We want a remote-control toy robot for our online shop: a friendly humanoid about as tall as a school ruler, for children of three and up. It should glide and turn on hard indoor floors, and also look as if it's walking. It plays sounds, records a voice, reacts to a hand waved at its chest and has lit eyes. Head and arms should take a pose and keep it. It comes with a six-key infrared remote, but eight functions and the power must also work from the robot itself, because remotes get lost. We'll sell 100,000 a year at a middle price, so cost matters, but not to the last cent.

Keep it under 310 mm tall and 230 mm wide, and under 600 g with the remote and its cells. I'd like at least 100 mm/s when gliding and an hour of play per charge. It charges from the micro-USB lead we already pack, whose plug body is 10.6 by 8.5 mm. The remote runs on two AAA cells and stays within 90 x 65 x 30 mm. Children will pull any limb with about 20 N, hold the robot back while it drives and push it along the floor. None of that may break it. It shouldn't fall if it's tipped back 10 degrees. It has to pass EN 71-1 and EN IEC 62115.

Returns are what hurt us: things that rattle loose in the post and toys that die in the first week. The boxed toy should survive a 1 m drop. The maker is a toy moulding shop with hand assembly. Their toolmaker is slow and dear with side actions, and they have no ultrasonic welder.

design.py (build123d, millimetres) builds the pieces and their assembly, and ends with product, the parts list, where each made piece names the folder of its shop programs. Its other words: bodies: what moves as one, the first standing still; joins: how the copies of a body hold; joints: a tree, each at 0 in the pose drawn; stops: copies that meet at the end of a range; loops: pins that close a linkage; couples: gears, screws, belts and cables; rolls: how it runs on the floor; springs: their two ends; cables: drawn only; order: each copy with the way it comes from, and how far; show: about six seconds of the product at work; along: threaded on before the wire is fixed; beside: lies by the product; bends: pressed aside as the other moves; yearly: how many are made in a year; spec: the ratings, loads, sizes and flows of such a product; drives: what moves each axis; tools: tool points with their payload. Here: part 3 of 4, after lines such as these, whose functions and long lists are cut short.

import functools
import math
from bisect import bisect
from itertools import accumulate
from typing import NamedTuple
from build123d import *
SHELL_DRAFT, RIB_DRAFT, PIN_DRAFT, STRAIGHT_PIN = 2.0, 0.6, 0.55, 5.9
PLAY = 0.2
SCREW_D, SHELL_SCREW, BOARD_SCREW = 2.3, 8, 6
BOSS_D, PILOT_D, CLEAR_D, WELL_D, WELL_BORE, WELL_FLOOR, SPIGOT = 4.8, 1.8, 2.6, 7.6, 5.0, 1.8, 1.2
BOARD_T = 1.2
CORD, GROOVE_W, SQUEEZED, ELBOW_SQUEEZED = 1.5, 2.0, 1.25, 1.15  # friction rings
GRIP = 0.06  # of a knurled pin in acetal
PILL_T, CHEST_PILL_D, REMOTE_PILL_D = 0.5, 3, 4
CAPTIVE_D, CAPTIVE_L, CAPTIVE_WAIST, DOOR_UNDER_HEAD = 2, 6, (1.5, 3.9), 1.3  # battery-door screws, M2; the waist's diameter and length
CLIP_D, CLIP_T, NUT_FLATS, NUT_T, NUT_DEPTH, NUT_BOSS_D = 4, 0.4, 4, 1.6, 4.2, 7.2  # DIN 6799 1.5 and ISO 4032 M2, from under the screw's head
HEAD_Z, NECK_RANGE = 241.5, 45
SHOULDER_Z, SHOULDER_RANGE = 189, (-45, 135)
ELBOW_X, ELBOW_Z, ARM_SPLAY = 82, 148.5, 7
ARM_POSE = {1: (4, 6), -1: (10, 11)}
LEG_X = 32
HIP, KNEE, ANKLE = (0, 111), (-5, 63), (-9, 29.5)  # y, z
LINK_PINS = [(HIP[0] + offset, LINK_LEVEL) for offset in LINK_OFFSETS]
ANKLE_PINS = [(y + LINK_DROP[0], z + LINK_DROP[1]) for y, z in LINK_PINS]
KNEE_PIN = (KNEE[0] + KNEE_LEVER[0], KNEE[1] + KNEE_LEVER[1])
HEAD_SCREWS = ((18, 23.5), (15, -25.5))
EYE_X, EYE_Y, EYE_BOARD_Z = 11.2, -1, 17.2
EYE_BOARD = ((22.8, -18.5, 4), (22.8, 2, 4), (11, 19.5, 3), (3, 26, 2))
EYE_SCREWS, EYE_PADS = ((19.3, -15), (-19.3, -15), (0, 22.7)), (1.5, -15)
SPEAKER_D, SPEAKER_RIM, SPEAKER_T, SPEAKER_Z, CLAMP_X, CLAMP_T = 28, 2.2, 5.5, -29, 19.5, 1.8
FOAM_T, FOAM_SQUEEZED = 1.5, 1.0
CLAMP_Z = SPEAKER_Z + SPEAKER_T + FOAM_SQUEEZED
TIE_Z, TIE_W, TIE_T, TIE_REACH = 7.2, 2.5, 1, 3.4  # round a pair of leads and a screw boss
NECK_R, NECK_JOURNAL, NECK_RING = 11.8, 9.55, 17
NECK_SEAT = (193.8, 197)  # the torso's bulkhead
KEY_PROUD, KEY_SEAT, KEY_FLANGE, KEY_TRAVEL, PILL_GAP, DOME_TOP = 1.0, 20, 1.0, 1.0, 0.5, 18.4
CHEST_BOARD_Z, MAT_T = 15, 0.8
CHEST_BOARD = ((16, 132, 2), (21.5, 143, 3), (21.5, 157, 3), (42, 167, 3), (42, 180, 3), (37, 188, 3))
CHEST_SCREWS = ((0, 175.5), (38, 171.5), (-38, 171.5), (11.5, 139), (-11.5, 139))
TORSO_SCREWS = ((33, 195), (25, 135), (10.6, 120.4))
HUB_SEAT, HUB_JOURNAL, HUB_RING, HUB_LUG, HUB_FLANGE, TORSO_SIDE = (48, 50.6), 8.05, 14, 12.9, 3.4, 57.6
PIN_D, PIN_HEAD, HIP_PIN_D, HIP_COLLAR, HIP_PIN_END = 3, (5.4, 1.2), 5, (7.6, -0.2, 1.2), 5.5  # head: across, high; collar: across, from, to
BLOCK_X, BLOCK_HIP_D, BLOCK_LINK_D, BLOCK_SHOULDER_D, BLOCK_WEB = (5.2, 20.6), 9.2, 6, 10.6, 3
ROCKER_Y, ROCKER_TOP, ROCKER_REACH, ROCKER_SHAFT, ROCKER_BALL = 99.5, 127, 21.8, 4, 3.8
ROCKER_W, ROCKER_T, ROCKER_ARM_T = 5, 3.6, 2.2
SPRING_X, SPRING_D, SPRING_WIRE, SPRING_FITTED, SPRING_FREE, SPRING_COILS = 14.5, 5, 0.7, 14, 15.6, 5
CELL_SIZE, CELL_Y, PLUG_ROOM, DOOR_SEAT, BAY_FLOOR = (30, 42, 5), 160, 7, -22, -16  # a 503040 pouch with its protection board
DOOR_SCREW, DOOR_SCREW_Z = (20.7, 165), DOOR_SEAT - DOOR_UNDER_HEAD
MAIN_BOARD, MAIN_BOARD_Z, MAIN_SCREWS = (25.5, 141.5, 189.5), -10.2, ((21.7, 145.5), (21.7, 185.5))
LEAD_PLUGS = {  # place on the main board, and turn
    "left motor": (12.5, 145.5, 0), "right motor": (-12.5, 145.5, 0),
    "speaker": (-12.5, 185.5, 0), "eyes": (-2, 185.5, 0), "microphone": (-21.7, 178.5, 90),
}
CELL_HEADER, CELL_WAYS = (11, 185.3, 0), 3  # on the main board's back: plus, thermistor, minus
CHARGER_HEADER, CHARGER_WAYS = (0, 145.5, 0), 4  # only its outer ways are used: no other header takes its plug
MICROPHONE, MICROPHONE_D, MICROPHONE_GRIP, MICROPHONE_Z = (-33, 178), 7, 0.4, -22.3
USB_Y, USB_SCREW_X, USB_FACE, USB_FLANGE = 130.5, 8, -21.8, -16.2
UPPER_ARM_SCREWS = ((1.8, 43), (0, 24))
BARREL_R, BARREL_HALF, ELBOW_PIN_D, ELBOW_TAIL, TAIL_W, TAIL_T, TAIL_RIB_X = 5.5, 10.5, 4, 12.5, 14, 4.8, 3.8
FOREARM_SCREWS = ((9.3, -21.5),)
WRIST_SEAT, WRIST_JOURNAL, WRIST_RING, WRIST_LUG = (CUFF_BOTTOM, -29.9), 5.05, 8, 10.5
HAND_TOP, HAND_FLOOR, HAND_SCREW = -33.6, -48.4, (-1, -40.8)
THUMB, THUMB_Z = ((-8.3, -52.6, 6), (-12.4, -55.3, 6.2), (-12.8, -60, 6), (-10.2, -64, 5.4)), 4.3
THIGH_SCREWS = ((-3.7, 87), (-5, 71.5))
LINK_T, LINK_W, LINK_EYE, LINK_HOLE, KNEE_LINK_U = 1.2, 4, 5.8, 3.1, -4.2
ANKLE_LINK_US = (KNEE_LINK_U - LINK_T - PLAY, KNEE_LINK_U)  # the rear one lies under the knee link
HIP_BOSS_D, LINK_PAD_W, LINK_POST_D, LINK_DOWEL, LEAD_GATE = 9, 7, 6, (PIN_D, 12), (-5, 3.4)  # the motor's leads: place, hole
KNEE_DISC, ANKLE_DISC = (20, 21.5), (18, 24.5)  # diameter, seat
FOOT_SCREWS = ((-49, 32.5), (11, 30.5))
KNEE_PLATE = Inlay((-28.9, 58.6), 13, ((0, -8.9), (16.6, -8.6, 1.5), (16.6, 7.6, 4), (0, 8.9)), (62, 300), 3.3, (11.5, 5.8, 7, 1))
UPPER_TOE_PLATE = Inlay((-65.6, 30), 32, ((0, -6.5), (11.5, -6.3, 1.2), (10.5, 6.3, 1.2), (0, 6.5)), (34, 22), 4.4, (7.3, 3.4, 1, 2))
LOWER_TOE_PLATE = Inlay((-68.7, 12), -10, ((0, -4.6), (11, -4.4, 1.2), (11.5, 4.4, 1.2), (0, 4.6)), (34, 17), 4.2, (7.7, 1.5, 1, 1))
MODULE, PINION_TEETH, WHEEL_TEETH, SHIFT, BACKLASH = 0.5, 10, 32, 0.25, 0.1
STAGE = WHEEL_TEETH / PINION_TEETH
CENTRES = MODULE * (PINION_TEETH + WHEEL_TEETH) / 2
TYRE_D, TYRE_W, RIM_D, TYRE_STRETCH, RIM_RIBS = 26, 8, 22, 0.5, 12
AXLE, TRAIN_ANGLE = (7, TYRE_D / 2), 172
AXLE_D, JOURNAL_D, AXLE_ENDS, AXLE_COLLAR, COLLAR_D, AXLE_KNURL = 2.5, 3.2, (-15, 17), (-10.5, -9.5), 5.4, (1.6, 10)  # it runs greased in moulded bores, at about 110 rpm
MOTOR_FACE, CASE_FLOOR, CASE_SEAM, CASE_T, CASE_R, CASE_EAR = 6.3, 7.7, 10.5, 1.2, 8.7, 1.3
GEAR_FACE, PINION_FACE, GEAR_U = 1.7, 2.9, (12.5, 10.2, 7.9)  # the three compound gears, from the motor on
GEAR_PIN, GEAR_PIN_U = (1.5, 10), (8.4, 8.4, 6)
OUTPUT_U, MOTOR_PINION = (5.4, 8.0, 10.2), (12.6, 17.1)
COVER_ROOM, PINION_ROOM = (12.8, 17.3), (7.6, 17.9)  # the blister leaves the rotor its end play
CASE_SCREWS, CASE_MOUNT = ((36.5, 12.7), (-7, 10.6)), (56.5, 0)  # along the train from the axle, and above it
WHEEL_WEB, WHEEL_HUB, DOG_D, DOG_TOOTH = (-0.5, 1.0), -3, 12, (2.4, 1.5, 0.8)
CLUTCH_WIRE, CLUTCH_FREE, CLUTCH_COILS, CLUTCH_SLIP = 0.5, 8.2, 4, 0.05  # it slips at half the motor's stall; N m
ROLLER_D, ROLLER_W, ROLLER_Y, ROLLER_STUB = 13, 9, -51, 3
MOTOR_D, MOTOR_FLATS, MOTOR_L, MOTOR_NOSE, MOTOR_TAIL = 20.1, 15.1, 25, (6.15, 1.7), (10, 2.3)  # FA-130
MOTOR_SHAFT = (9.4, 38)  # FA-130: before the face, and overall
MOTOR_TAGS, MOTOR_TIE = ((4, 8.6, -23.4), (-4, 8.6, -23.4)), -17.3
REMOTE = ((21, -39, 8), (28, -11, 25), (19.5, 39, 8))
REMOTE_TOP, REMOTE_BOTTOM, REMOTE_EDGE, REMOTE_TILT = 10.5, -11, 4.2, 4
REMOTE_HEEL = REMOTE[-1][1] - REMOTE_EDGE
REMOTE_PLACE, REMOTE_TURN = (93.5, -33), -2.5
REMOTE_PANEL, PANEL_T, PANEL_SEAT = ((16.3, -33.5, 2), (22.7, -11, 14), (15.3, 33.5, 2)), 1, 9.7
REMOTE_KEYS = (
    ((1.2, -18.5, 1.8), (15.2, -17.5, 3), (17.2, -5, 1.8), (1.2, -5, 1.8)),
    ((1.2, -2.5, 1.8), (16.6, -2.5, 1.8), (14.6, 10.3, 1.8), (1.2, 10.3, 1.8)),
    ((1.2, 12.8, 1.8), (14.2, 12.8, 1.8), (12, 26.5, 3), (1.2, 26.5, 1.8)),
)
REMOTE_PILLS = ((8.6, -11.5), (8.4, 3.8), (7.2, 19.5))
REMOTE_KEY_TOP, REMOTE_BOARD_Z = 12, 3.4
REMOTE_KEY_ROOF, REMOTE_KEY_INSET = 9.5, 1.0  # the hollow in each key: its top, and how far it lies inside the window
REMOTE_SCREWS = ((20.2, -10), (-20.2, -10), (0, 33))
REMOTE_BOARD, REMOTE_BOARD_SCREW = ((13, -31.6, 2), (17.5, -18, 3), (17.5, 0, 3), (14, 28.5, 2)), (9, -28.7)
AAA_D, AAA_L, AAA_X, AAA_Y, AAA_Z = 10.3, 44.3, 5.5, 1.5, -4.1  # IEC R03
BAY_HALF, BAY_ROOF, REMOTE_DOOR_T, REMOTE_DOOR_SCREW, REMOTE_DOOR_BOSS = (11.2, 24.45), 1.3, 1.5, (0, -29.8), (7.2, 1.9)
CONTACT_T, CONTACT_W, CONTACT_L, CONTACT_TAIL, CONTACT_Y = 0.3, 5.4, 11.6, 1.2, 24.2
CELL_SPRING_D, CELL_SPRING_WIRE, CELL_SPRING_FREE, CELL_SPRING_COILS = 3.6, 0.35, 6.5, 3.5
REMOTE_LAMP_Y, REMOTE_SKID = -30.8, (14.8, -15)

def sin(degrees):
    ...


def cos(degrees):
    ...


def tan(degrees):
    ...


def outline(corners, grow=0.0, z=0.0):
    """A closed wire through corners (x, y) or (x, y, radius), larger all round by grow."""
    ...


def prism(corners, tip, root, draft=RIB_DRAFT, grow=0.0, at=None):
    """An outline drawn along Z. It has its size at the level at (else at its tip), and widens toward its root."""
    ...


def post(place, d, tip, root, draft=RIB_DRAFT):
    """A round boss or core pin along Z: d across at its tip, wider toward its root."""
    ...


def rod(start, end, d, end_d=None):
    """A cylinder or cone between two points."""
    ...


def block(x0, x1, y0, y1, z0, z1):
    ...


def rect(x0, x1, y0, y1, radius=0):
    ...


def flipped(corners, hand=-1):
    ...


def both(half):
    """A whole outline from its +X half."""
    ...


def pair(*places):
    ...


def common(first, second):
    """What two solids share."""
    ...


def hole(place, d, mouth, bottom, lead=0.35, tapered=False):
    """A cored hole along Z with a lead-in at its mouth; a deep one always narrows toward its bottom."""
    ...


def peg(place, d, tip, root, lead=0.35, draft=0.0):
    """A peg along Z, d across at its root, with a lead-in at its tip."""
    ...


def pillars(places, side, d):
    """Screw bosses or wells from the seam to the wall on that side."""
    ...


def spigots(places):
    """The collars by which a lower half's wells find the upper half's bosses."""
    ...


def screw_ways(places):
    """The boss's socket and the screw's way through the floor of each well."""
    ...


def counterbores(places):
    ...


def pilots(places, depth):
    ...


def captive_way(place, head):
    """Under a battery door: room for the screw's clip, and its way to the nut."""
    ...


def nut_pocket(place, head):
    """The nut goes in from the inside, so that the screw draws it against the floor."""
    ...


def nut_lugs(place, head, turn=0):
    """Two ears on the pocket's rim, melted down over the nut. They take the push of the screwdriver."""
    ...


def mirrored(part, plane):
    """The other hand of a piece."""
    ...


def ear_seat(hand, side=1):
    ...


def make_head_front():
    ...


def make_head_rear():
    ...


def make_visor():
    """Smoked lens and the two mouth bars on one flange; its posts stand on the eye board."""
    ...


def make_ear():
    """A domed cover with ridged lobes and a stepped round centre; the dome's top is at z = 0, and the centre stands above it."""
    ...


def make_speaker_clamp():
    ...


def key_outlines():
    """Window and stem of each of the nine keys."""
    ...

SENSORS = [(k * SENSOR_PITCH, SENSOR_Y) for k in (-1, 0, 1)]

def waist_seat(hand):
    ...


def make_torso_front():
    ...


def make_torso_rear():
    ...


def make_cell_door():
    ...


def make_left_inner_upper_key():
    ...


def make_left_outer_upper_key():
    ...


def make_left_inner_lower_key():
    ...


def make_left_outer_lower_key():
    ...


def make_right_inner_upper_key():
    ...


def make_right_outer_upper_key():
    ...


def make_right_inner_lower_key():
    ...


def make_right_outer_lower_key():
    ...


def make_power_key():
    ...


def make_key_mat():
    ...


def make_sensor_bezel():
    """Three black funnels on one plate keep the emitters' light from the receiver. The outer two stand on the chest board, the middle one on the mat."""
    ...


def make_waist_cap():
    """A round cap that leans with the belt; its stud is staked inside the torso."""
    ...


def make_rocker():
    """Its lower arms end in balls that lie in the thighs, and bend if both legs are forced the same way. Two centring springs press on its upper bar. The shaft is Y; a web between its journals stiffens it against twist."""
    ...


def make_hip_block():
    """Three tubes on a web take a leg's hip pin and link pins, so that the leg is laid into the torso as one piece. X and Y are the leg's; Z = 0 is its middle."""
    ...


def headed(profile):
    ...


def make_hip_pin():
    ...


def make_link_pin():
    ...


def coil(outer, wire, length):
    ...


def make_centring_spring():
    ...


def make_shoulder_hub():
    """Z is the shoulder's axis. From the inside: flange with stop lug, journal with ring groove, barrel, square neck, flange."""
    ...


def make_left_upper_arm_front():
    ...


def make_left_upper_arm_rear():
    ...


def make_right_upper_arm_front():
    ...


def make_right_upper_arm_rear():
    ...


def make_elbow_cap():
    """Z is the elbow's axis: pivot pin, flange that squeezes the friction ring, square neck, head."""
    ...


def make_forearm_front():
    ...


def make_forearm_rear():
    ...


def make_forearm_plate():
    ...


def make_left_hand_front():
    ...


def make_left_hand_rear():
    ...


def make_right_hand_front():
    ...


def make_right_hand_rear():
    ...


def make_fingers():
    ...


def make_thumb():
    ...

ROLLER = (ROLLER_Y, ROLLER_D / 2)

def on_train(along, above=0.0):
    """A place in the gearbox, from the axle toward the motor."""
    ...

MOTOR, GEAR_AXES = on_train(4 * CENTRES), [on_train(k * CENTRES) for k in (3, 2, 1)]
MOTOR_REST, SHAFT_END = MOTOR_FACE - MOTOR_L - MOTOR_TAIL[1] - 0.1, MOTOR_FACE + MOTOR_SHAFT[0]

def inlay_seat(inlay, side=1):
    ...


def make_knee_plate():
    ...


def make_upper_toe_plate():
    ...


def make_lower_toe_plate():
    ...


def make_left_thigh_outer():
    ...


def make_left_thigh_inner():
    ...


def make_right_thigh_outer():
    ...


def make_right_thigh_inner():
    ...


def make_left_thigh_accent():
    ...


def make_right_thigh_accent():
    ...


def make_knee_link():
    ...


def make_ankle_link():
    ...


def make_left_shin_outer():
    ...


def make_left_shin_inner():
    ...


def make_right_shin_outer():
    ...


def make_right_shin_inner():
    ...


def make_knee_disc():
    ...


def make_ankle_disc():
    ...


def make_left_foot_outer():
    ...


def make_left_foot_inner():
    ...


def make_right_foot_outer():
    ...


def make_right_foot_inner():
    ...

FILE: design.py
# ================================================================ foot drive
def teeth(count, shift):
    """The face of a 20 degree involute gear, with a tooth on +X."""
    pitch = MODULE * count / 2
    base, tip, root = pitch * cos(20), pitch + MODULE * (1 + shift), pitch - MODULE * (1.25 - shift)
    thick = MODULE * (math.pi / 2 + 2 * shift * tan(20)) - BACKLASH / 2

    def flank(radius, middle, way):
        roll = math.acos(min(base / radius, 1))
        angle = middle + way * math.degrees(thick / (2 * pitch) + tan(20) - math.radians(20) - math.tan(roll) + roll)
        return Vector(radius * cos(angle), radius * sin(angle))

    edges = []
    for middle in (360 * k / count for k in range(count)):
        for way in (-1, 1):
            edges.append(Edge.make_line(flank(root, middle, way), flank(base, middle, way)))
            edges.append(Edge.make_three_point_arc(*(flank(radius, middle, way) for radius in (base, 0.55 * base + 0.45 * tip, tip))))
        edges.append(Edge.make_line(flank(tip, middle, -1), flank(tip, middle, 1)))
        edges.append(Edge.make_line(flank(root, middle, 1), flank(root, middle + 360 / count, -1)))
    return Face(Wire(edges))


@functools.cache
def make_motor_pinion():
    length = MOTOR_PINION[1] - MOTOR_PINION[0]
    with BuildPart() as pinion:
        extrude(teeth(PINION_TEETH, SHIFT), amount=length, dir=(0, 0, 1))
        add(hole((0, 0), 2 - GRIP, 0, SHAFT_END - MOTOR_PINION[0], 0.25), mode=Mode.SUBTRACT)  # pressed on the motor's knurled 2 mm shaft until it bottoms
    return pinion.part


@functools.cache
def make_compound_gear():
    with BuildPart() as gear:
        extrude(teeth(PINION_TEETH, SHIFT), amount=PINION_FACE, dir=(0, 0, 1))
        extrude(Pos(0, 0, PINION_FACE) * teeth(WHEEL_TEETH, -SHIFT), amount=GEAR_FACE, dir=(0, 0, 1))
        add(hole((0, 0), GEAR_PIN[0] + 0.15, 0, PINION_FACE + GEAR_FACE + 1, 0.25), mode=Mode.SUBTRACT)
    return gear.part


@functools.cache
def make_output_gear():
    """Pressed on the axle's knurl, up to the dog, while the gear case is open; its hub runs in the case."""
    hub, low, high = OUTPUT_U
    with BuildPart() as gear:
        extrude(Pos(0, 0, low) * teeth(WHEEL_TEETH, -SHIFT), amount=high - low, dir=(0, 0, 1))
        add(peg((0, 0), 5, hub, low))
        add(hole((0, 0), AXLE_D - 0.08, hub, high + 1, 0.25), mode=Mode.SUBTRACT)
    return gear.part


def dog_teeth(level, grow=0.0):
    """Six radial teeth whose sloping flanks ride out of their grooves under overload."""
    base, top, height = DOG_TOOTH
    section = Face(Wire.make_polygon([(3, y, level + z) for y, z in ((-base / 2 - grow, 0), (base / 2 + grow, 0), (top / 2 + grow, height + 3 * grow), (-top / 2 - grow, height + 3 * grow))]))
    tooth = Solid.extrude(Pos(-10 * grow, 0, 0) * section, Vector(DOG_D / 2 - 3.2 + 30 * grow, 0, 0))
    return [tooth.rotate(Axis.Z, 60 * k) for k in range(6)]


@functools.cache
def make_clutch_dog():
    """Pressed up to the axle's shoulder, which sets the clutch spring's length."""
    face = WHEEL_WEB[1]
    with BuildPart() as dog:
        with BuildSketch(Plane.XZ):
            Polygon((0, face), (DOG_D / 2, face), (DOG_D / 2, face + 2.1), (2.8, face + 2.1), (2.7, OUTPUT_U[0]), (0, OUTPUT_U[0]), align=None)
        revolve(axis=Axis.Z)
        add([*dog_teeth(face, 0.03), hole((0, 0), AXLE_D - 0.08, face, OUTPUT_U[0] + 0.5, 0.1)], mode=Mode.SUBTRACT)
    return dog.part


@functools.cache
def make_wheel():
    """Free on the axle; the spring presses its teeth into the dog. Ribs on the rim key the tyre."""
    low, high = WHEEL_WEB
    rim, half = RIM_D / 2, TYRE_W / 2
    with BuildPart() as wheel:
        with BuildSketch(Plane.XZ):
            Polygon(
                (0, WHEEL_HUB), (2.9, WHEEL_HUB), (3, low), (rim - 1.5, low), (rim - 1.4, -half - 1), (rim + 0.8, -half - 1), (rim + 0.8, -half),
                (rim, -half), (rim - 0.07, half - 0.4), (rim - 0.4, half), (rim - 1.4, half), (rim - 1.5, high), (0, high), align=None,
            )
        revolve(axis=Axis.Z)
        add([*dog_teeth(high), *(post((rim - 0.25, 0), 1, half - 0.6, -half - 0.2).rotate(Axis.Z, 360 * (k + 0.5) / RIM_RIBS) for k in range(RIM_RIBS))])
        add(hole((0, 0), JOURNAL_D + PLAY, WHEEL_HUB, high + 1, 0.2), mode=Mode.SUBTRACT)
    return wheel.part


@functools.cache
def make_tyre():
    with BuildPart() as tyre:
        with BuildSketch(Plane.XZ):
            with Locations((TYRE_D / 2, 0)):
                Rectangle((TYRE_D - RIM_D + TYRE_STRETCH) / 2, TYRE_W, align=(Align.MAX, Align.CENTER))
        revolve(axis=Axis.Z)
        chamfer(tyre.edges().filter_by(GeomType.CIRCLE).group_by(SortBy.RADIUS)[-1], 0.5)
    return tyre.part


def axle_profile():
    """From the inner end: a journal with the spring's collar, a shoulder, and the shank for dog and output gear."""
    thick, thin, (start, end), (low, high), shoulder = JOURNAL_D / 2, AXLE_D / 2, AXLE_ENDS, AXLE_COLLAR, WHEEL_WEB[1]
    return [(0, start), (thick - 0.3, start), (thick, start + 0.3), (thick, low), (COLLAR_D / 2, low), (COLLAR_D / 2, high), (thick, high), (thick, shoulder), (thin, shoulder), (thin, end - 0.3), (thin - 0.3, end), (0, end)]


@functools.cache
def make_axle():
    return headed(axle_profile())


def make_clutch_spring():
    return coil(SPRING_D, CLUTCH_WIRE, WHEEL_HUB - AXLE_COLLAR[1])


@functools.cache
def make_roller():
    r, half, stub = ROLLER_D / 2, ROLLER_W / 2, ROLLER_STUB / 2
    side = [(r, 0), (r - 0.1, half - 0.5), (r - 0.6, half), (r - 1.6, half), (r - 1.7, 0.9), (stub + 0.5, 0.9), (stub + 0.4, half + 0.3), (stub, half + 0.3), (stub, half + 4.2), (stub - 0.3, half + 4.5), (0, half + 4.5)]
    with BuildPart() as roller:
        with BuildSketch(Plane.XZ):
            Polygon(*side, *((x, -z) for x, z in side[:0:-1]), align=None)
        revolve(axis=Axis.Z)
    return roller.part


def train_outline(first, last, radius):
    """A slot round the gears between two places on the train."""
    return [(*on_train(along, above), radius - 0.05) for along, above in ((first - radius, -radius), (last + radius, -radius), (last + radius, radius), (first - radius, radius))]


def case_ears():
    """Lugs from the wall out to the two screws."""
    lugs = []
    for along, above in CASE_SCREWS:
        start, end = Vector(on_train(max(along, 0))), Vector(on_train(along, above))
        way = (end - start).normalized()
        across = Vector(-way.Y, way.X) * (BOSS_D / 2 + 0.1)
        lugs.append([(p.X, p.Y, radius) for p, radius in ((start + across, 0), (end + way * 2.5 + across, 2.4), (end + way * 2.5 - across, 2.4), (start - across, 0))])
    return lugs


def motor_can(grow, tip, root, draft=0):
    """The section of the motor's can: round, with two flats."""
    flats = [on_train(4 * CENTRES + along, above * (MOTOR_FLATS / 2 + grow)) for along, above in ((-15, -1), (15, -1), (15, 1), (-15, 1))]
    return common(post(MOTOR, MOTOR_D + 2 * grow, tip, root, draft), prism(flats, tip, root, draft))


@functools.cache
def make_left_gear_case():
    screws, mount = [on_train(*place) for place in CASE_SCREWS], on_train(*CASE_MOUNT)
    with BuildPart() as case:
        add(prism(train_outline(0, 4 * CENTRES, CASE_R + CASE_T), MOTOR_FACE, CASE_SEAM, 0))
        add([*(prism(ear, MOTOR_FACE, CASE_SEAM, 0) for ear in case_ears()), *(post(place, BOSS_D - 0.4, MOTOR_FACE - 1.7, MOTOR_FACE + 0.1) for place in screws)])
        add([motor_can(1.35, MOTOR_FACE - 11, CASE_FLOOR, RIB_DRAFT), prism(train_outline(4 * CENTRES, CASE_MOUNT[0], 3.1), MOTOR_FACE, CASE_FLOOR, 0)])
        add(post(GEAR_AXES[2], 3.6, GEAR_PIN_U[2] - 1.1, MOTOR_FACE + 0.1))
        add([prism(train_outline(0, 4 * CENTRES, CASE_R), CASE_FLOOR, CASE_SEAM + 1), motor_can(0.1, MOTOR_FACE, MOTOR_FACE - 12, RIB_DRAFT)], mode=Mode.SUBTRACT)
        add([post(place, 4.2, u - 0.15, CASE_FLOOR - 0.1, 1) for place, u in zip(GEAR_AXES[:2], GEAR_U)])
        bores = [
            *(hole(place, GEAR_PIN[0] + 0.04, u - 0.15, pin - 0.05, 0.2) for place, u, pin in zip(GEAR_AXES, GEAR_U, GEAR_PIN_U)),
            *(hole(place, PILOT_D, CASE_SEAM, MOTOR_FACE - 2) for place in screws),
            *(hole(place, d, MOTOR_FACE, CASE_FLOOR + 0.5, 0.2) for place, d in ((AXLE, 5 + PLAY), (mount, PIN_D + PLAY))),
            post(MOTOR, MOTOR_NOSE[0] + 0.15, MOTOR_FACE - 0.5, CASE_FLOOR + 0.5, 0),
        ]
        add(bores, mode=Mode.SUBTRACT)
    return case.part


@functools.cache
def make_left_gear_cover():
    screws, (low, high) = [on_train(*place) for place in CASE_SCREWS], COVER_ROOM
    with BuildPart() as cover:
        add([prism(train_outline(first * CENTRES, 4 * CENTRES, CASE_R + CASE_T - 0.02 * first), top + CASE_T, CASE_SEAM, at=CASE_SEAM) for first, top in ((0, low), (2, high))])
        chamfer(cover.faces().sort_by(Axis.Z)[-1].edges(), 0.9)
        add([prism(ear, CASE_SEAM + CASE_EAR, CASE_SEAM, 0) for ear in case_ears()])
        add([post(place, 3.6, pin + GEAR_PIN[1] + 0.95, low + 0.5 if pin < 7 else high + 0.5) for place, pin in zip(GEAR_AXES, GEAR_PIN_U)])
        add(post(MOTOR, PINION_ROOM[0] + 2 * CASE_T, PINION_ROOM[1] + CASE_T, high + 0.5))
        add([prism(train_outline(first * CENTRES, 4 * CENTRES, CASE_R - 0.02 * first), top, CASE_SEAM - 1) for first, top in ((0, low), (2, high))], mode=Mode.SUBTRACT)
        add(post(MOTOR, *PINION_ROOM, high - 0.1), mode=Mode.SUBTRACT)
        tops = [u + PINION_FACE + GEAR_FACE + 0.15 for u in GEAR_U]
        add(post(GEAR_AXES[1], 3.4, tops[1], high + 0.1, 1))
        bores = [
            *(hole(place, GEAR_PIN[0] + 0.04, top, pin + GEAR_PIN[1] + 0.05, 0.2) for place, top, pin in zip(GEAR_AXES, (high, tops[1], low), GEAR_PIN_U)),
            *(post(place, CLEAR_D, CASE_SEAM - 1, CASE_SEAM + 3, 0) for place in screws),
            hole(AXLE, AXLE_D + PLAY, low, low + 3, 0.2),
        ]
        add(bores, mode=Mode.SUBTRACT)
    return cover.part


def make_right_gear_case():
    return mirrored(make_left_gear_case(), Plane.XY)


def make_right_gear_cover():
    return mirrored(make_left_gear_cover(), Plane.XY)


# ================================================================ remote
def remote_body(side, inset=0.0, seam=0.0):
    """Half of the remote's pebble shape, with a flat face."""
    height = (REMOTE_TOP if side > 0 else -REMOTE_BOTTOM) - inset
    steps = ((0, -seam), (0.35, 0.3 * height), (1.1, 0.6 * height), (2.3, 0.84 * height), (REMOTE_EDGE - inset / 2, height))
    return Solid.make_loft([outline(both(REMOTE), -narrower - inset, side * z) for narrower, z in steps])


def remote_keys():
    return [flipped(key, hand) for key in REMOTE_KEYS for hand in (1, -1)]


def remote_bay():
    return rect(-BAY_HALF[0], BAY_HALF[0], AAA_Y - BAY_HALF[1], AAA_Y + BAY_HALF[1], 1)


def remote_door_outline():
    half, front, back = BAY_HALF[0] + 1.6, AAA_Y - BAY_HALF[1] - 1.4, AAA_Y + BAY_HALF[1] - 0.2
    return both([(4, REMOTE_DOOR_SCREW[1] - 3.6, 2.5), (4, front, 1), (half, front, 1.5), (half, back, 1.5)])


CONTACTS = [(hand * AAA_X, AAA_Y + way * CONTACT_Y, way) for hand in (1, -1) for way in (1, -1)]
CONTACT_FACE = CONTACT_Y - CONTACT_T / 2
CELL_SPRING_FITTED = 2 * CONTACT_FACE - AAA_L
DOOR_LEDGE, DOOR_HEAD = REMOTE_BOTTOM + REMOTE_DOOR_T, REMOTE_BOTTOM + REMOTE_DOOR_BOSS[1]
DOOR_POST = DOOR_HEAD + DOOR_UNDER_HEAD


def remote_cuts(side):
    lamp = [rod((0, REMOTE_LAMP_Y - 0.5, 0), (0, -42, 0), 5.2)]
    if side > 0:
        return [prism(both(REMOTE_PANEL), PANEL_SEAT, 13, 2, grow=0.1).fuse(*(prism(key, 6.5, 12, 1, at=8) for key in remote_keys()))], lamp
    back = AAA_Y + BAY_HALF[1]
    bay = prism(remote_door_outline(), DOOR_LEDGE, -13, 1, grow=0.15).fuse(
        prism(remote_bay(), BAY_ROOF, -12),
        post(REMOTE_DOOR_SCREW, REMOTE_DOOR_BOSS[0] + 0.5, DOOR_POST, DOOR_LEDGE - 0.2, 2),
        *captive_way(REMOTE_DOOR_SCREW, DOOR_HEAD),
        *(prism(rect(x - CONTACT_W / 2 - 0.3, x + CONTACT_W / 2 + 0.3, y - way * (CELL_SPRING_FREE + 0.5), y + way * 0.2), BAY_ROOF + 1.7, BAY_ROOF - 1, 0) for x, y, way in CONTACTS),
    )
    catch = prism(rect(-2.2, 2.2, back - 0.3, back + 2.1), DOOR_LEDGE, 4)  # the door's tab lies on the wall below this slot
    return [*counterbores(REMOTE_SCREWS), bay], [*lamp, catch]


def remote_half(side, fittings):
    with BuildPart() as shell:
        add(remote_body(side))
        with BuildPart(mode=Mode.SUBTRACT):
            add(remote_body(side, 2.3 if side > 0 else REMOTE_DOOR_T, 0.5))
            add(prism(rect(-4.6, 4.6, REMOTE_LAMP_Y - 2.7, REMOTE_LAMP_Y - 1.1), -side, 15 * side), mode=Mode.SUBTRACT)  # the lamp's flange lies behind this rib
            add([*fittings, *pillars(REMOTE_SCREWS, side, BOSS_D if side > 0 else WELL_D)], mode=Mode.SUBTRACT)
    return shell.part


@functools.cache
def make_remote_top():
    with BuildPart() as shell:
        add(remote_half(1, [prism(rect(-0.6, 0.6, -19, 27), REMOTE_BOARD_Z + BOARD_T + MAT_T, 12)]))
        for cuts in remote_cuts(1):
            add(cuts, mode=Mode.SUBTRACT)
        add(pilots(REMOTE_SCREWS, 7), mode=Mode.SUBTRACT)
    return shell.part

@functools.cache
def make_remote_bottom():
    board_posts = pair(REMOTE_BOARD_SCREW)
    skid = REMOTE_BOTTOM - (REMOTE_HEEL - REMOTE_SKID[1] - 3) * tan(REMOTE_TILT)
    with BuildPart() as shell:
        add(remote_half(-1, [prism(remote_door_outline(), DOOR_LEDGE + 1.4, -13, grow=1.2)]))
        add(prism(remote_bay(), BAY_ROOF + 1.3, DOOR_LEDGE - 0.3, grow=1.4))
        add([post(REMOTE_DOOR_SCREW, d, top, DOOR_LEDGE) for d, top in ((NUT_BOSS_D, DOOR_HEAD + CAPTIVE_L + 0.1), (REMOTE_DOOR_BOSS[0] + 3, DOOR_POST + 1.4))])
        add([post(place, BOSS_D, REMOTE_BOARD_Z, DOOR_LEDGE - 0.3) for place in board_posts])
        add([*spigots(REMOTE_SCREWS), *(prism(rect(x - 0.7, x + 0.7, -14, 17), REMOTE_BOARD_Z, BAY_ROOF + 1, 2) for x in (-8, 8))])
        add([prism(rect(x - 0.7, x + 0.7, y - 3, y + 3, 0.6), skid, REMOTE_BOTTOM + 0.5, 4) for x, y in pair(REMOTE_SKID)])  # skids lift the nose
        for cuts in remote_cuts(-1):
            add(cuts, mode=Mode.SUBTRACT)
        add([*screw_ways(REMOTE_SCREWS), nut_pocket(REMOTE_DOOR_SCREW, DOOR_HEAD), *(hole(place, PILOT_D, REMOTE_BOARD_Z, DOOR_LEDGE + 1) for place in board_posts)], mode=Mode.SUBTRACT)
        add(nut_lugs(REMOTE_DOOR_SCREW, DOOR_HEAD))
    return shell.part


@functools.cache
def make_remote_door():
    back = AAA_Y + BAY_HALF[1]
    with BuildPart() as door:
        with BuildSketch(Plane.XY.offset(REMOTE_BOTTOM)):
            add(Face(outline(remote_door_outline())))
        extrude(amount=REMOTE_DOOR_T)
        add(post(REMOTE_DOOR_SCREW, REMOTE_DOOR_BOSS[0] - 0.1, DOOR_POST, DOOR_LEDGE - 0.1, 2))
        add([post(REMOTE_DOOR_SCREW, d, top, REMOTE_BOTTOM - 1, 0) for d, top in ((WELL_BORE - 0.2, DOOR_HEAD), (CAPTIVE_D + 0.2, DOOR_POST + 1))], mode=Mode.SUBTRACT)
        add([block(-2, 2, back - 2.2, back - 0.2, DOOR_LEDGE - 0.1, DOOR_LEDGE + 1.2), block(-2, 2, back - 1, back + 1.7, DOOR_LEDGE, DOOR_LEDGE + 1.2)])
    return door.part


@functools.cache
def make_remote_panel():
    with BuildPart() as panel:
        with BuildSketch(Plane.XY.offset(PANEL_SEAT)):
            add(Face(outline(both(REMOTE_PANEL))))
            add([Face(outline(key)) for key in remote_keys()], mode=Mode.SUBTRACT)
        extrude(amount=PANEL_T)
    return panel.part


@functools.cache
def make_remote_keypad():
    """Six hollow keys on thin skirts; a carbon pill hangs on a post from the roof of each."""
    base = REMOTE_BOARD_Z + BOARD_T
    with BuildPart() as pad:
        with BuildSketch(Plane.XY.offset(base)):
            add(Face(outline(both([(16.3, -20.3, 3), (17.6, -9, 3), (18.5, -3, 3), (13.6, 28.3, 2)]))))
        extrude(amount=MAT_T)
        for key, place in zip(remote_keys(), pair(*REMOTE_PILLS)):
            add(prism(key, REMOTE_KEY_TOP, base + 1.8, 1.5, grow=-0.3, at=base + 2))
            add(prism(key, base + 1.9, base + MAT_T - 0.1, 30, grow=-0.25, at=base + 1.9))
            add(prism(key, base + 1.6, base - 0.1, 25, grow=-REMOTE_KEY_INSET), mode=Mode.SUBTRACT)
            add(prism(key, REMOTE_KEY_ROOF, base + 1.5, 2, grow=-REMOTE_KEY_INSET, at=base + 1.6), mode=Mode.SUBTRACT)
            add(post(place, REMOTE_PILL_D, base + PILL_GAP + PILL_T, REMOTE_KEY_ROOF + 0.1, 2))
    return pad.part


@functools.cache
def make_cell_contact():
    """A flat plate that hangs from the board by its tail and lies against the bay's end wall. Y = 0 is the tail's tip."""
    with BuildPart() as plate:
        with BuildSketch():
            shoulder = BOARD_T + 1
            Polygon(*both([(CONTACT_TAIL / 2, 0), (CONTACT_TAIL / 2, shoulder), (CONTACT_W / 2, shoulder), (CONTACT_W / 2, CONTACT_L)]), align=None)
        extrude(amount=CONTACT_T / 2, both=True)
    return plate.part


def make_cell_spring():
    return coil(CELL_SPRING_D, CELL_SPRING_WIRE, CELL_SPRING_FITTED)


# ================================================================ circuit boards (bare; the underside is at z = 0)
BOARD_HOLE, LEAD_HOLE, SOCKET_HOLE, CONTACT_HOLE = 2.6, 0.9, 0.75, 1.4
LAMP_LEGS, LAMP_REACH = (-1.27, 1.27), 4
LEAD_D = 0.9  # 28 AWG
RIBBON_WAYS, RIBBON_MAIN, RIBBON_CHEST, PLUG_PITCH = 7, (21.5, 164, 90), (0, 164, 90), 2


def socket_pins(ways):
    return [PLUG_PITCH * (k - (ways - 1) / 2) for k in range(ways)]


def socket_holes(place, ways):
    x, y, turn = place
    return [((x + pin * cos(turn), y + pin * sin(turn)), SOCKET_HOLE) for pin in socket_pins(ways)]


def lamp_holes(places):
    return [((x + leg, y), LEAD_HOLE) for x, y in places for leg in LAMP_LEGS]


def board(corners, screws, leads):
    with BuildPart() as laminate:
        with BuildSketch():
            add(Face(outline(corners)))
            for place, d in (*((place, BOARD_HOLE) for place in screws), *leads):
                with Locations(place):
                    Circle(d / 2, mode=Mode.SUBTRACT)
        extrude(amount=BOARD_T)
    return laminate.part


def main_board_outline():
    half, low, high = MAIN_BOARD
    return rect(-half, half, low, high, 2)


def make_main_board():
    leads = [lead for place, ways in (*((place, 2) for place in LEAD_PLUGS.values()), (CELL_HEADER, CELL_WAYS), (CHARGER_HEADER, CHARGER_WAYS), (RIBBON_MAIN, RIBBON_WAYS)) for lead in socket_holes(place, ways)]
    return board(main_board_outline(), pair(*MAIN_SCREWS), leads)


def make_chest_board():
    return board(both(CHEST_BOARD), CHEST_SCREWS, [*socket_holes(RIBBON_CHEST, RIBBON_WAYS), *lamp_holes(SENSORS[::2])])


def make_eye_board():
    return board(both(EYE_BOARD), EYE_SCREWS, [*lamp_holes(pair((EYE_X, EYE_Y))), *((place, LEAD_HOLE) for place in pair(EYE_PADS))])


def make_remote_board():
    leads = [*(((x, y), CONTACT_HOLE) for x, y, _ in CONTACTS), *lamp_holes([(0, REMOTE_LAMP_Y + LAMP_REACH)])]
    return board(both(REMOTE_BOARD), pair(REMOTE_BOARD_SCREW), leads)


# ================================================================ bought parts
@functools.cache
def screw(length):
    """Pan-head thread-forming screw with a cross recess."""
    radius = SCREW_D / 2
    with BuildPart() as part:
        with BuildSketch(Plane.XZ):
            Polygon((0, -length), (0.25, -length), (radius, 0.8 * SCREW_D - length), (radius, 0), (2.2, 0), (2.2, 1.1), (1.45, 1.9), (0, 1.9), align=None)
        revolve(axis=Axis.Z)
        with BuildSketch(Plane.XY.offset(0.9)):
            Rectangle(2.2, 0.5)
            Rectangle(0.5, 2.2)
        extrude(amount=1.2, mode=Mode.SUBTRACT)
    return part.part


def o_ring(bore):
    with BuildPart() as ring:
        Torus((bore + CORD) / 2, CORD / 2)
    return ring.part


@functools.cache
def captive_screw():
    """Pan head with a cross recess. The clip on its waist keeps it in the door, and lets it back out of its nut."""
    radius, (waist, length) = CAPTIVE_D / 2, CAPTIVE_WAIST
    with BuildPart() as part:
        with BuildSketch(Plane.XZ):
            Polygon((0, -CAPTIVE_L), (radius - 0.25, -CAPTIVE_L), (radius, 0.25 - CAPTIVE_L), (radius, -length), (waist / 2, -length), (waist / 2, 0), (2, 0), (2, 0.7), (1.2, 1.6), (0, 1.6), align=None)
        revolve(axis=Axis.Z)
        with BuildSketch(Plane.XY.offset(0.7)):
            Rectangle(2, 0.45)
            Rectangle(0.45, 2)
        extrude(amount=1, mode=Mode.SUBTRACT)
    return part.part


@functools.cache
def make_screw_clip():
    with BuildPart() as clip:
        with BuildSketch():
            Circle(CLIP_D / 2)
            Circle(CAPTIVE_WAIST[0] / 2, mode=Mode.SUBTRACT)
            Polygon((0, -0.64), (0.5, -0.64), (CLIP_D / 2, -0.9), (CLIP_D / 2, 0.9), (0.5, 0.64), (0, 0.64), align=None, mode=Mode.SUBTRACT)
        extrude(amount=CLIP_T)
    return clip.part


@functools.cache
def make_door_nut():
    with BuildPart() as nut:
        with BuildSketch():
            RegularPolygon(NUT_FLATS / 2, 6, major_radius=False)
            Circle(CAPTIVE_D / 2, mode=Mode.SUBTRACT)
        extrude(amount=NUT_T)
    return nut.part


@functools.cache
def dowel(d, length):
    with BuildPart() as pin:
        Cylinder(d / 2, length, align=(Align.CENTER, Align.CENTER, Align.MIN))
        chamfer(pin.edges().filter_by(GeomType.CIRCLE), d / 10)
    return pin.part


@functools.cache
def pill(d):
    with BuildPart() as carbon:
        Cylinder(d / 2, PILL_T, align=(Align.CENTER, Align.CENTER, Align.MIN))
    return carbon.part


@functools.cache
def make_motor():
    """130-size can with its bearing bosses and two tags; the front face is at z = 0 and the flats face Y."""
    with BuildPart() as motor:
        with BuildSketch():
            Circle(MOTOR_D / 2)
            Rectangle(2 * MOTOR_D, MOTOR_FLATS, mode=Mode.INTERSECT)
        extrude(amount=-MOTOR_L)
        add([post((0, 0), *MOTOR_NOSE, -1, 0), post((0, 0), MOTOR_TAIL[0], -MOTOR_L - MOTOR_TAIL[1], 1 - MOTOR_L, 0)])
        add([block(x - 1, x + 1, 7, y, z - 0.2, z + 0.2) for x, y, z in MOTOR_TAGS])
        add(post((0, 0), 2.04, -MOTOR_SHAFT[1], MOTOR_SHAFT[0], 0), mode=Mode.SUBTRACT)
    return motor.part


def make_motor_shaft():
    with BuildPart() as shaft:
        add(peg((0, 0), 2, MOTOR_SHAFT[0], MOTOR_SHAFT[0] - MOTOR_SHAFT[1], 0.2))
    return shaft.part


def make_motor_capacitor():
    """A ceramic disc that lies over the can's flat, with a leg against each tag."""
    x, y, z = MOTOR_TAGS[0]
    with BuildPart() as capacitor:
        with BuildSketch(Plane.XZ.offset(0.9 - y)):
            with Locations((0, z + 3.6)):
                Circle(2)
        extrude(amount=-2)
        for hand in (1, -1):
            add([block(hand, hand * 1.5, y - 0.6, y - 0.1, z + 0.2, z + 3), block(hand, hand * (x + 0.6), y - 0.6, y - 0.1, z + 0.2, z + 0.7)])
    return capacitor.part


def tie_round(bundle):
    """A cable tie drawn tight round a section, with its lock toward -Y."""
    with BuildPart() as tie:
        with BuildSketch():
            offset(bundle, TIE_T)
            with Locations((0, bundle.bounding_box().min.Y - 2.1)):
                Rectangle(4, 3.4)
        extrude(amount=TIE_W)
        extrude(bundle, amount=TIE_W, mode=Mode.SUBTRACT)
    return tie.part


@functools.cache
def make_cable_tie():
    """Round a screw boss at the origin and a pair of leads toward +X."""
    with BuildSketch() as bundle:
        Circle(BOSS_D / 2 + 0.1)
        with Locations((TIE_REACH - 0.3, 0)):
            Circle(1.2)
        make_hull()
    return tie_round(bundle.sketch)


@functools.cache
def make_motor_tie():
    """Round the can and the two leads that lie on its upper flat."""
    with BuildSketch() as bundle:
        Circle(MOTOR_D / 2 + 0.02)
        with Locations((0, LEAD_D / 2)):
            Rectangle(2 * MOTOR_D, MOTOR_FLATS + LEAD_D + 0.04, mode=Mode.INTERSECT)
    return tie_round(bundle.sketch)


def lamp(d, legs=BOARD_T + 0.8, bent=0.0):
    """A leaded LED; its flange stands on z = 0, and its legs may be bent toward +Y."""
    height = 1.72 * d
    with BuildPart() as led:
        with BuildSketch(Plane.XZ):
            with BuildLine():
                Polyline((0, height), (0, 0), (d / 2 + 0.4, 0), (d / 2 + 0.4, 1), (d / 2, 1), (d / 2, height - d / 2))
                RadiusArc((d / 2, height - d / 2), (0, height), -d / 2)
            make_face()
        revolve(axis=Axis.Z)
        add([block(x - 0.25, x + 0.25, -0.25, 0.25, -legs, 0.1) for x in LAMP_LEGS])
        if bent:
            add([block(x - 0.25, x + 0.25, -0.25, bent, -legs - 0.25, -legs + 0.25) for x in LAMP_LEGS])
    return led.part


def make_receiver():
    """Everlight IRM-H6: surface mounted on four legs, and looking up."""
    with BuildPart() as receiver:
        Box(4, 5, 2.2, align=(Align.CENTER, Align.CENTER, Align.MIN))
        with Locations((0, 0, 2.2)):
            Sphere(1.8)
        with GridLocations(5.2, 2.54, 2, 2):
            Box(1.6, 0.5, 0.3, align=(Align.CENTER, Align.CENTER, Align.MIN))
    return receiver.part


def make_speaker():
    """Its rim lies on z = 0, and the magnet stands behind."""
    rim = SPEAKER_D / 2
    with BuildPart() as speaker:
        with BuildSketch(Plane.XZ):
            Polygon((0, 0.8), (4, 1.3), (rim - 2, 0.4), (rim - 2, 0), (rim, 0), (rim, SPEAKER_RIM), (7.5, SPEAKER_RIM + 0.8), (7.5, SPEAKER_T), (0, SPEAKER_T), align=None)
        revolve(axis=Axis.Z)
    return speaker.part


def make_microphone():
    with BuildPart() as microphone:
        add(peg((0, 0), MICROPHONE_D, 0, 3.5))
    return microphone.part


def make_usb_socket():
    """Micro-USB B, upright on a carrier with two screw holes; the carrier's face is z = 0 and the mouth points to -z."""
    depth = USB_FLANGE - USB_FACE - 0.1
    with BuildPart() as socket:
        with BuildSketch():
            RectangleRounded(2 * USB_SCREW_X + 5.4, 7, 1)
            with Locations(*pair((USB_SCREW_X, 0))):
                Circle(BOARD_HOLE / 2, mode=Mode.SUBTRACT)
        extrude(amount=BOARD_T)
        with BuildSketch():
            RectangleRounded(7.5, 2.6, 0.7)
            RectangleRounded(6.9, 1.85, 0.5, mode=Mode.SUBTRACT)
            Rectangle(5, 0.6)
        extrude(amount=-depth)
    return socket.part


def make_lithium_cell():
    with BuildPart() as cell:
        Box(*CELL_SIZE, align=(Align.CENTER, Align.CENTER, Align.MIN))
        fillet(cell.edges().filter_by(Axis.Y), 1.5)
    return cell.part


def make_foam_pad():
    with BuildPart() as pad:
        Box(22, 24, FOAM_T, align=(Align.CENTER, Align.CENTER, Align.MAX))
    return pad.part


def make_speaker_pad():
    with BuildPart() as pad:
        Cylinder(3.5, FOAM_T, align=(Align.CENTER, Align.CENTER, Align.MIN))
    return pad.part


def make_aaa_cell():
    radius = AAA_D / 2
    with BuildPart() as cell:
        with BuildSketch(Plane.XZ):
            Polygon((0, 0), (radius - 0.4, 0), (radius, 0.5), (radius, AAA_L - 1.7), (radius - 0.4, AAA_L - 1.2), (1.85, AAA_L - 1.2), (1.85, AAA_L), (0, AAA_L), align=None)
        revolve(axis=Axis.Z)
    return cell.part


@functools.cache
def socket(ways):
    """JST PH top-entry header; the slot in its wall keys the plug."""
    length = PLUG_PITCH * (ways - 1) + 3.9
    with BuildPart() as header:
        Box(length, 4.5, 6, align=(Align.CENTER, Align.CENTER, Align.MIN))
        add([block(0.5 - length / 2, length / 2 - 0.5, -1.7, 1.7, 1.5, 7), block(-0.6, 0.6, 1, 3, 2, 7)], mode=Mode.SUBTRACT)
        add([block(x - 0.25, x + 0.25, -0.25, 0.25, -3.4, 0.1) for x in socket_pins(ways)])
    return header.part


@functools.cache
def plug(ways):
    half = PLUG_PITCH * (ways - 1) / 2 + 1.45
    with BuildPart() as housing:
        add([block(-half, half, -1.72, 1.72, 1.5, 6.1), block(-half - 0.45, half + 0.45, -2.2, 2.2, 6.1, 8), block(-0.5, 0.5, 1, 2.2, 2.4, 6.2)])
    return housing.part


# ================================================================ places
LEFT, RIGHT = 1, -1
HANDS = (LEFT, RIGHT)
FLIP = Rot(180, 0, 0)
BODY = Location(Plane.XZ)
HEAD = Pos(0, 0, HEAD_Z) * BODY
TIES = {hand: HEAD * Pos(0, 0, TIE_Z) * Rot(0, 90 - 90 * hand, 0) * Pos(*HEAD_SCREWS[1], -TIE_W / 2) * Rot(0, 0, 150) for hand in HANDS}
REMOTE_AT = Pos(*REMOTE_PLACE, REMOTE_HEEL * sin(REMOTE_TILT) - REMOTE_BOTTOM * cos(REMOTE_TILT)) * Rot(0, 0, REMOTE_TURN) * Rot(-REMOTE_TILT, 0, 0)


def shoulder(hand):
    return Pos(0, 0, SHOULDER_Z) * Rot(-ARM_POSE[hand][0], 0, 0)


def upper_arm(hand):
    return shoulder(hand) * Pos(hand * ELBOW_X, 0, ELBOW_Z - SHOULDER_Z) * BODY * Rot(0, 0, hand * ARM_SPLAY)


def forearm(hand):
    return upper_arm(hand) * Rot(-ARM_POSE[hand][1], 0, 0)


def hub(hand):
    """The lug points straight back in the middle of the shoulder's range."""
    middle = sum(SHOULDER_RANGE) / 2
    return shoulder(hand) * Location(Plane((0, 0, 0), x_dir=(0, cos(middle), sin(middle)), z_dir=(hand, 0, 0)))


def elbow_caps(hand):
    return [forearm(hand) * Rot(0, 90 * way, 0) for way in (1, -1)]


def claw(hand, z=0.0):
    return forearm(hand) * Pos(0, 0, z) * Rot(0, 90 - 90 * hand, 0)


def leg(hand):
    return Location(Plane.YZ.offset(hand * LEG_X))


def on_leg(hand, place, out=0.0, spin=0.0):
    """A place in a leg, with Z pointing outward."""
    return leg(hand) * Pos(*place, hand * out) * Rot(0, 0, spin) * Rot(90 - 90 * hand, 0, 0)


def motor_seat(hand):
    """The tags look up."""
    return on_leg(hand, MOTOR, MOTOR_FACE, TRAIN_ANGLE + 90 + 90 * hand)


def hanging_link(hand, upper, lower, link_u):
    return leg(hand) * Pos(*upper, hand * (link_u + LINK_T / 2)) * Rot(0, 0, math.degrees(math.atan2(upper[0] - lower[0], lower[1] - upper[1])))


def link_dowel(hand, place, link_u):
    return on_leg(hand, place, link_u + (LINK_T - LINK_DOWEL[1]) / 2) * dowel(*LINK_DOWEL)


def gear_spin(stage):
    """The turn at which a gear meshes with the one before it, counted from the output gear."""
    return TRAIN_ANGLE + (180 / PINION_TEETH - STAGE * (gear_spin(stage - 1) - TRAIN_ANGLE) if stage else 0)


def along_cell(hand):
    """From the negative plate of one of the remote's cells toward its positive one."""
    return REMOTE_AT * Pos(hand * AAA_X, AAA_Y + hand * CONTACT_FACE, AAA_Z) * Rot(90 * hand, 0, 0)


def in_wells(frame, places):
    """Screws that close two halves."""
    return [frame * Pos(*place, -WELL_FLOOR) * FLIP * screw(SHELL_SCREW) for place in places]


def on_board(place, z, under=False):
    return BODY * Pos(*place[:2], z) * Rot(0, 0, place[2]) * Rot(180 * under, 0, 0)


MAIN_FACE, CHEST_BACK = MAIN_BOARD_Z + BOARD_T, CHEST_BOARD_Z - BOARD_T
LEAD_SEATS, CELL_SEAT = {name: on_board(place, MAIN_FACE) for name, place in LEAD_PLUGS.items()}, on_board(CELL_HEADER, MAIN_BOARD_Z, True)
CHARGER_SEAT = on_board(CHARGER_HEADER, MAIN_FACE)
DOOR_HEADS = [*(BODY * Pos(*place, DOOR_SCREW_Z) for place in pair(DOOR_SCREW)), REMOTE_AT * Pos(*REMOTE_DOOR_SCREW, DOOR_HEAD)]
CHEST_PILL_SEATS = [Pos(*stem, CHEST_BOARD_Z + PILL_GAP) for _, stem in key_outlines().values()]
REMOTE_PILL_SEATS = [Pos(*place, REMOTE_BOARD_Z + BOARD_T + PILL_GAP) for place in pair(*REMOTE_PILLS)]
RIBBON_PLACES = (on_board(RIBBON_MAIN, MAIN_FACE), on_board(RIBBON_CHEST, CHEST_BACK, True))

if __name__ == "__main__":
    assembly = Compound(children=[
        BODY * make_torso_front(),  # Torso front-1
        BODY * make_torso_rear(),  # Torso rear-1
        *in_wells(BODY, pair(*TORSO_SCREWS)),  # Torso screw
        BODY * make_left_inner_upper_key(),  # Left inner upper key-1
        BODY * make_left_outer_upper_key(),  # Left outer upper key-1
        BODY * make_left_inner_lower_key(),  # Left inner lower key-1
        BODY * make_left_outer_lower_key(),  # Left outer lower key-1
        BODY * make_right_inner_upper_key(),  # Right inner upper key-1
        BODY * make_right_outer_upper_key(),  # Right outer upper key-1
        BODY * make_right_inner_lower_key(),  # Right inner lower key-1
        BODY * make_right_outer_lower_key(),  # Right outer lower key-1
        BODY * make_power_key(),  # Power key-1
        BODY * make_key_mat(),  # Key mat-1
        *[BODY * place * pill(CHEST_PILL_D) for place in CHEST_PILL_SEATS],  # Chest key pill
        BODY * make_sensor_bezel(),  # Sensor bezel-1
        *[BODY * waist_seat(hand) * make_waist_cap() for hand in HANDS],  # Waist cap
        BODY * Pos(0, 0, CHEST_BACK) * make_chest_board(),  # Chest board-1
        *[BODY * Pos(*place, CHEST_BOARD_Z) * lamp(5) for place in SENSORS[::2]],  # Gesture emitter
        BODY * Pos(*SENSORS[1], CHEST_BOARD_Z) * make_receiver(),  # Receiver-1
        *[BODY * Pos(*place, CHEST_BACK) * FLIP * screw(BOARD_SCREW) for place in CHEST_SCREWS],  # Chest board screw
        BODY * Pos(0, 0, MAIN_BOARD_Z) * make_main_board(),  # Main board-1
        *[BODY * Pos(*place, MAIN_FACE) * screw(BOARD_SCREW) for place in pair(*MAIN_SCREWS)],  # Main board screw
        *[place * socket(2) for place in LEAD_SEATS.values()],  # Lead socket
        *[place * plug(2) for place in LEAD_SEATS.values()],  # Lead plug
        CELL_SEAT * socket(CELL_WAYS),  # Cell socket-1
        CELL_SEAT * plug(CELL_WAYS),  # Cell plug-1
        CHARGER_SEAT * socket(CHARGER_WAYS),  # Charger socket-1
        CHARGER_SEAT * plug(CHARGER_WAYS),  # Charger plug-1
        *[place * socket(RIBBON_WAYS) for place in RIBBON_PLACES],  # Ribbon socket
        *[place * plug(RIBBON_WAYS) for place in RIBBON_PLACES],  # Ribbon plug
        BODY * Pos(*MICROPHONE, MICROPHONE_Z) * make_microphone(),  # Microphone-1
        BODY * Pos(0, USB_Y, USB_FLANGE) * make_usb_socket(),  # Charging socket-1
        *[BODY * Pos(*place, USB_FLANGE + BOARD_T) * screw(BOARD_SCREW) for place in pair((USB_SCREW_X, USB_Y))],  # Socket screw
        BODY * Pos(0, CELL_Y, BAY_FLOOR) * make_foam_pad(),  # Foam pad-1
        BODY * Pos(0, CELL_Y, DOOR_SEAT) * make_lithium_cell(),  # Lithium cell-1
        BODY * make_cell_door(),  # Cell door-1
        *[place * FLIP * captive_screw() for place in DOOR_HEADS[:2]],  # Door screw
        *[place * Pos(0, 0, DOOR_UNDER_HEAD) * make_screw_clip() for place in DOOR_HEADS],  # Screw clip
        *[place * Pos(0, 0, NUT_DEPTH) * make_door_nut() for place in DOOR_HEADS],  # Door nut
        BODY * make_rocker(),  # Rocker-1
        *[BODY * Pos(*place, ROCKER_T / 2) * make_centring_spring() for place in pair((SPRING_X, ROCKER_TOP))],  # Centring spring
        HEAD * make_head_front(),  # Head front-1
        HEAD * make_head_rear(),  # Head rear-1
        *in_wells(HEAD, pair(*HEAD_SCREWS)),  # Head screw
        HEAD * make_visor(),  # Visor-1
        *[HEAD * ear_seat(hand) * make_ear() for hand in HANDS],  # Ear
        HEAD * Pos(0, 0, EYE_BOARD_Z - BOARD_T) * make_eye_board(),  # Eye board-1
        *[HEAD * Pos(*place, EYE_BOARD_Z) * lamp(5) for place in pair((EYE_X, EYE_Y))],  # Eye lamp
        *[HEAD * Pos(*place, EYE_BOARD_Z - BOARD_T) * FLIP * screw(BOARD_SCREW) for place in EYE_SCREWS],  # Eye board screw
        *[place * make_cable_tie() for place in TIES.values()],  # Cable tie
        HEAD * Pos(0, 0, SPEAKER_Z) * make_speaker(),  # Speaker-1
        HEAD * Pos(0, 0, SPEAKER_Z + SPEAKER_T) * make_speaker_pad(),  # Speaker pad-1
        HEAD * Pos(0, 0, CLAMP_Z) * make_speaker_clamp(),  # Speaker clamp-1
        *[HEAD * Pos(*place, CLAMP_Z + CLAMP_T) * screw(SHELL_SCREW) for place in pair((CLAMP_X, 0))],  # Speaker screw
        Pos(0, 0, sum(NECK_SEAT) / 2) * o_ring(NECK_RING),  # Neck ring-1
        *[hub(hand) * make_shoulder_hub() for hand in HANDS],  # Shoulder hub
        *[hub(hand) * Pos(0, 0, sum(HUB_SEAT) / 2) * o_ring(HUB_RING) for hand in HANDS],  # Shoulder ring
        upper_arm(LEFT) * make_left_upper_arm_front(),  # Left upper arm front-1
        upper_arm(LEFT) * make_left_upper_arm_rear(),  # Left upper arm rear-1
        upper_arm(RIGHT) * make_right_upper_arm_front(),  # Right upper arm front-1
        upper_arm(RIGHT) * make_right_upper_arm_rear(),  # Right upper arm rear-1
        *[copy for hand in HANDS for copy in in_wells(upper_arm(hand), flipped(UPPER_ARM_SCREWS, hand))],  # Upper arm screw
        *[place * make_elbow_cap() for hand in HANDS for place in elbow_caps(hand)],  # Elbow cap
        *[place * Pos(0, 0, BARREL_HALF + ELBOW_SQUEEZED / 2) * o_ring(ELBOW_PIN_D) for hand in HANDS for place in elbow_caps(hand)],  # Elbow ring
        *[forearm(hand) * make_forearm_front() for hand in HANDS],  # Forearm front
        *[forearm(hand) * make_forearm_rear() for hand in HANDS],  # Forearm rear
        *[forearm(hand) * make_forearm_plate() for hand in HANDS],  # Forearm plate
        *[copy for hand in HANDS for copy in in_wells(forearm(hand), pair(*FOREARM_SCREWS))],  # Forearm screw
        forearm(LEFT) * make_left_hand_front(),  # Left hand front-1
        forearm(LEFT) * make_left_hand_rear(),  # Left hand rear-1
        forearm(RIGHT) * make_right_hand_front(),  # Right hand front-1
        forearm(RIGHT) * make_right_hand_rear(),  # Right hand rear-1
        *[copy for hand in HANDS for copy in in_wells(forearm(hand), flipped([HAND_SCREW], hand))],  # Hand screw
        *[claw(hand) * make_fingers() for hand in HANDS],  # Fingers
        *[claw(hand, THUMB_Z) * make_thumb() for hand in HANDS],  # Thumb
        *[forearm(hand) * Pos(0, sum(WRIST_SEAT) / 2, 0) * Rot(90, 0, 0) * o_ring(WRIST_RING) for hand in HANDS],  # Wrist ring
        *[Location(Plane.YZ.offset(hand * sum(BLOCK_X) / 2)) * make_hip_block() for hand in HANDS],  # Hip block
        *[on_leg(hand, HIP) * make_hip_pin() for hand in HANDS],  # Hip pin
        *[on_leg(hand, place) * make_link_pin() for hand in HANDS for place in LINK_PINS],  # Link pin
        leg(LEFT) * make_left_thigh_outer(),  # Left thigh outer-1
        leg(LEFT) * make_left_thigh_inner(),  # Left thigh inner-1
        leg(LEFT) * make_left_thigh_accent(),  # Left thigh accent-1
        leg(RIGHT) * make_right_thigh_outer(),  # Right thigh outer-1
        leg(RIGHT) * make_right_thigh_inner(),  # Right thigh inner-1
        leg(RIGHT) * make_right_thigh_accent(),  # Right thigh accent-1
        *[copy for hand in HANDS for place in THIGH_SCREWS for copy in in_wells(on_leg(hand, place), [(0, 0)])],  # Thigh screw
        *[hanging_link(hand, LINK_PINS[0], KNEE_PIN, KNEE_LINK_U) * make_knee_link() for hand in HANDS],  # Knee link
        *[hanging_link(hand, *ends) * make_ankle_link() for hand in HANDS for ends in zip(LINK_PINS, ANKLE_PINS, ANKLE_LINK_US)],  # Ankle link
        *[link_dowel(hand, KNEE_PIN, KNEE_LINK_U) for hand in HANDS],  # Shin dowel
        *[link_dowel(hand, *pivot) for hand in HANDS for pivot in zip(ANKLE_PINS, ANKLE_LINK_US)],  # Foot dowel
        leg(LEFT) * make_left_shin_outer(),  # Left shin outer-1
        leg(LEFT) * make_left_shin_inner(),  # Left shin inner-1
        leg(RIGHT) * make_right_shin_outer(),  # Right shin outer-1
        leg(RIGHT) * make_right_shin_inner(),  # Right shin inner-1
        *[copy for hand in HANDS for place in (KNEE, ANKLE) for copy in in_wells(on_leg(hand, place), [(0, 0)])],  # Shin screw
        *[leg(hand) * inlay_seat(KNEE_PLATE, -1) * make_knee_plate() for hand in HANDS],  # Knee plate
        *[on_leg(hand, KNEE, KNEE_DISC[1]) * make_knee_disc() for hand in HANDS],  # Knee disc
        *[on_leg(hand, ANKLE, ANKLE_DISC[1]) * make_ankle_disc() for hand in HANDS],  # Ankle disc
        leg(LEFT) * make_left_foot_outer(),  # Left foot outer-1
        leg(LEFT) * make_left_foot_inner(),  # Left foot inner-1
        leg(RIGHT) * make_right_foot_outer(),  # Right foot outer-1
        leg(RIGHT) * make_right_foot_inner(),  # Right foot inner-1
        *[copy for hand in HANDS for place in FOOT_SCREWS for copy in in_wells(on_leg(hand, place), [(0, 0)])],  # Foot screw
        *[leg(hand) * inlay_seat(UPPER_TOE_PLATE, -1) * make_upper_toe_plate() for hand in HANDS],  # Upper toe plate
        *[leg(hand) * inlay_seat(LOWER_TOE_PLATE, -1) * make_lower_toe_plate() for hand in HANDS],  # Lower toe plate
        *[on_leg(hand, ROLLER) * make_roller() for hand in HANDS],  # Roller
        leg(LEFT) * make_left_gear_case(),  # Left gear case-1
        leg(LEFT) * make_left_gear_cover(),  # Left gear cover-1
        leg(RIGHT) * make_right_gear_case(),  # Right gear case-1
        leg(RIGHT) * make_right_gear_cover(),  # Right gear cover-1
        *[on_leg(hand, on_train(*place), CASE_SEAM + CASE_EAR) * screw(BOARD_SCREW) for hand in HANDS for place in CASE_SCREWS],  # Gearbox screw
        *[motor_seat(hand) * make_motor() for hand in HANDS],  # Motor
        *[motor_seat(hand) * make_motor_capacitor() for hand in HANDS],  # Motor capacitor
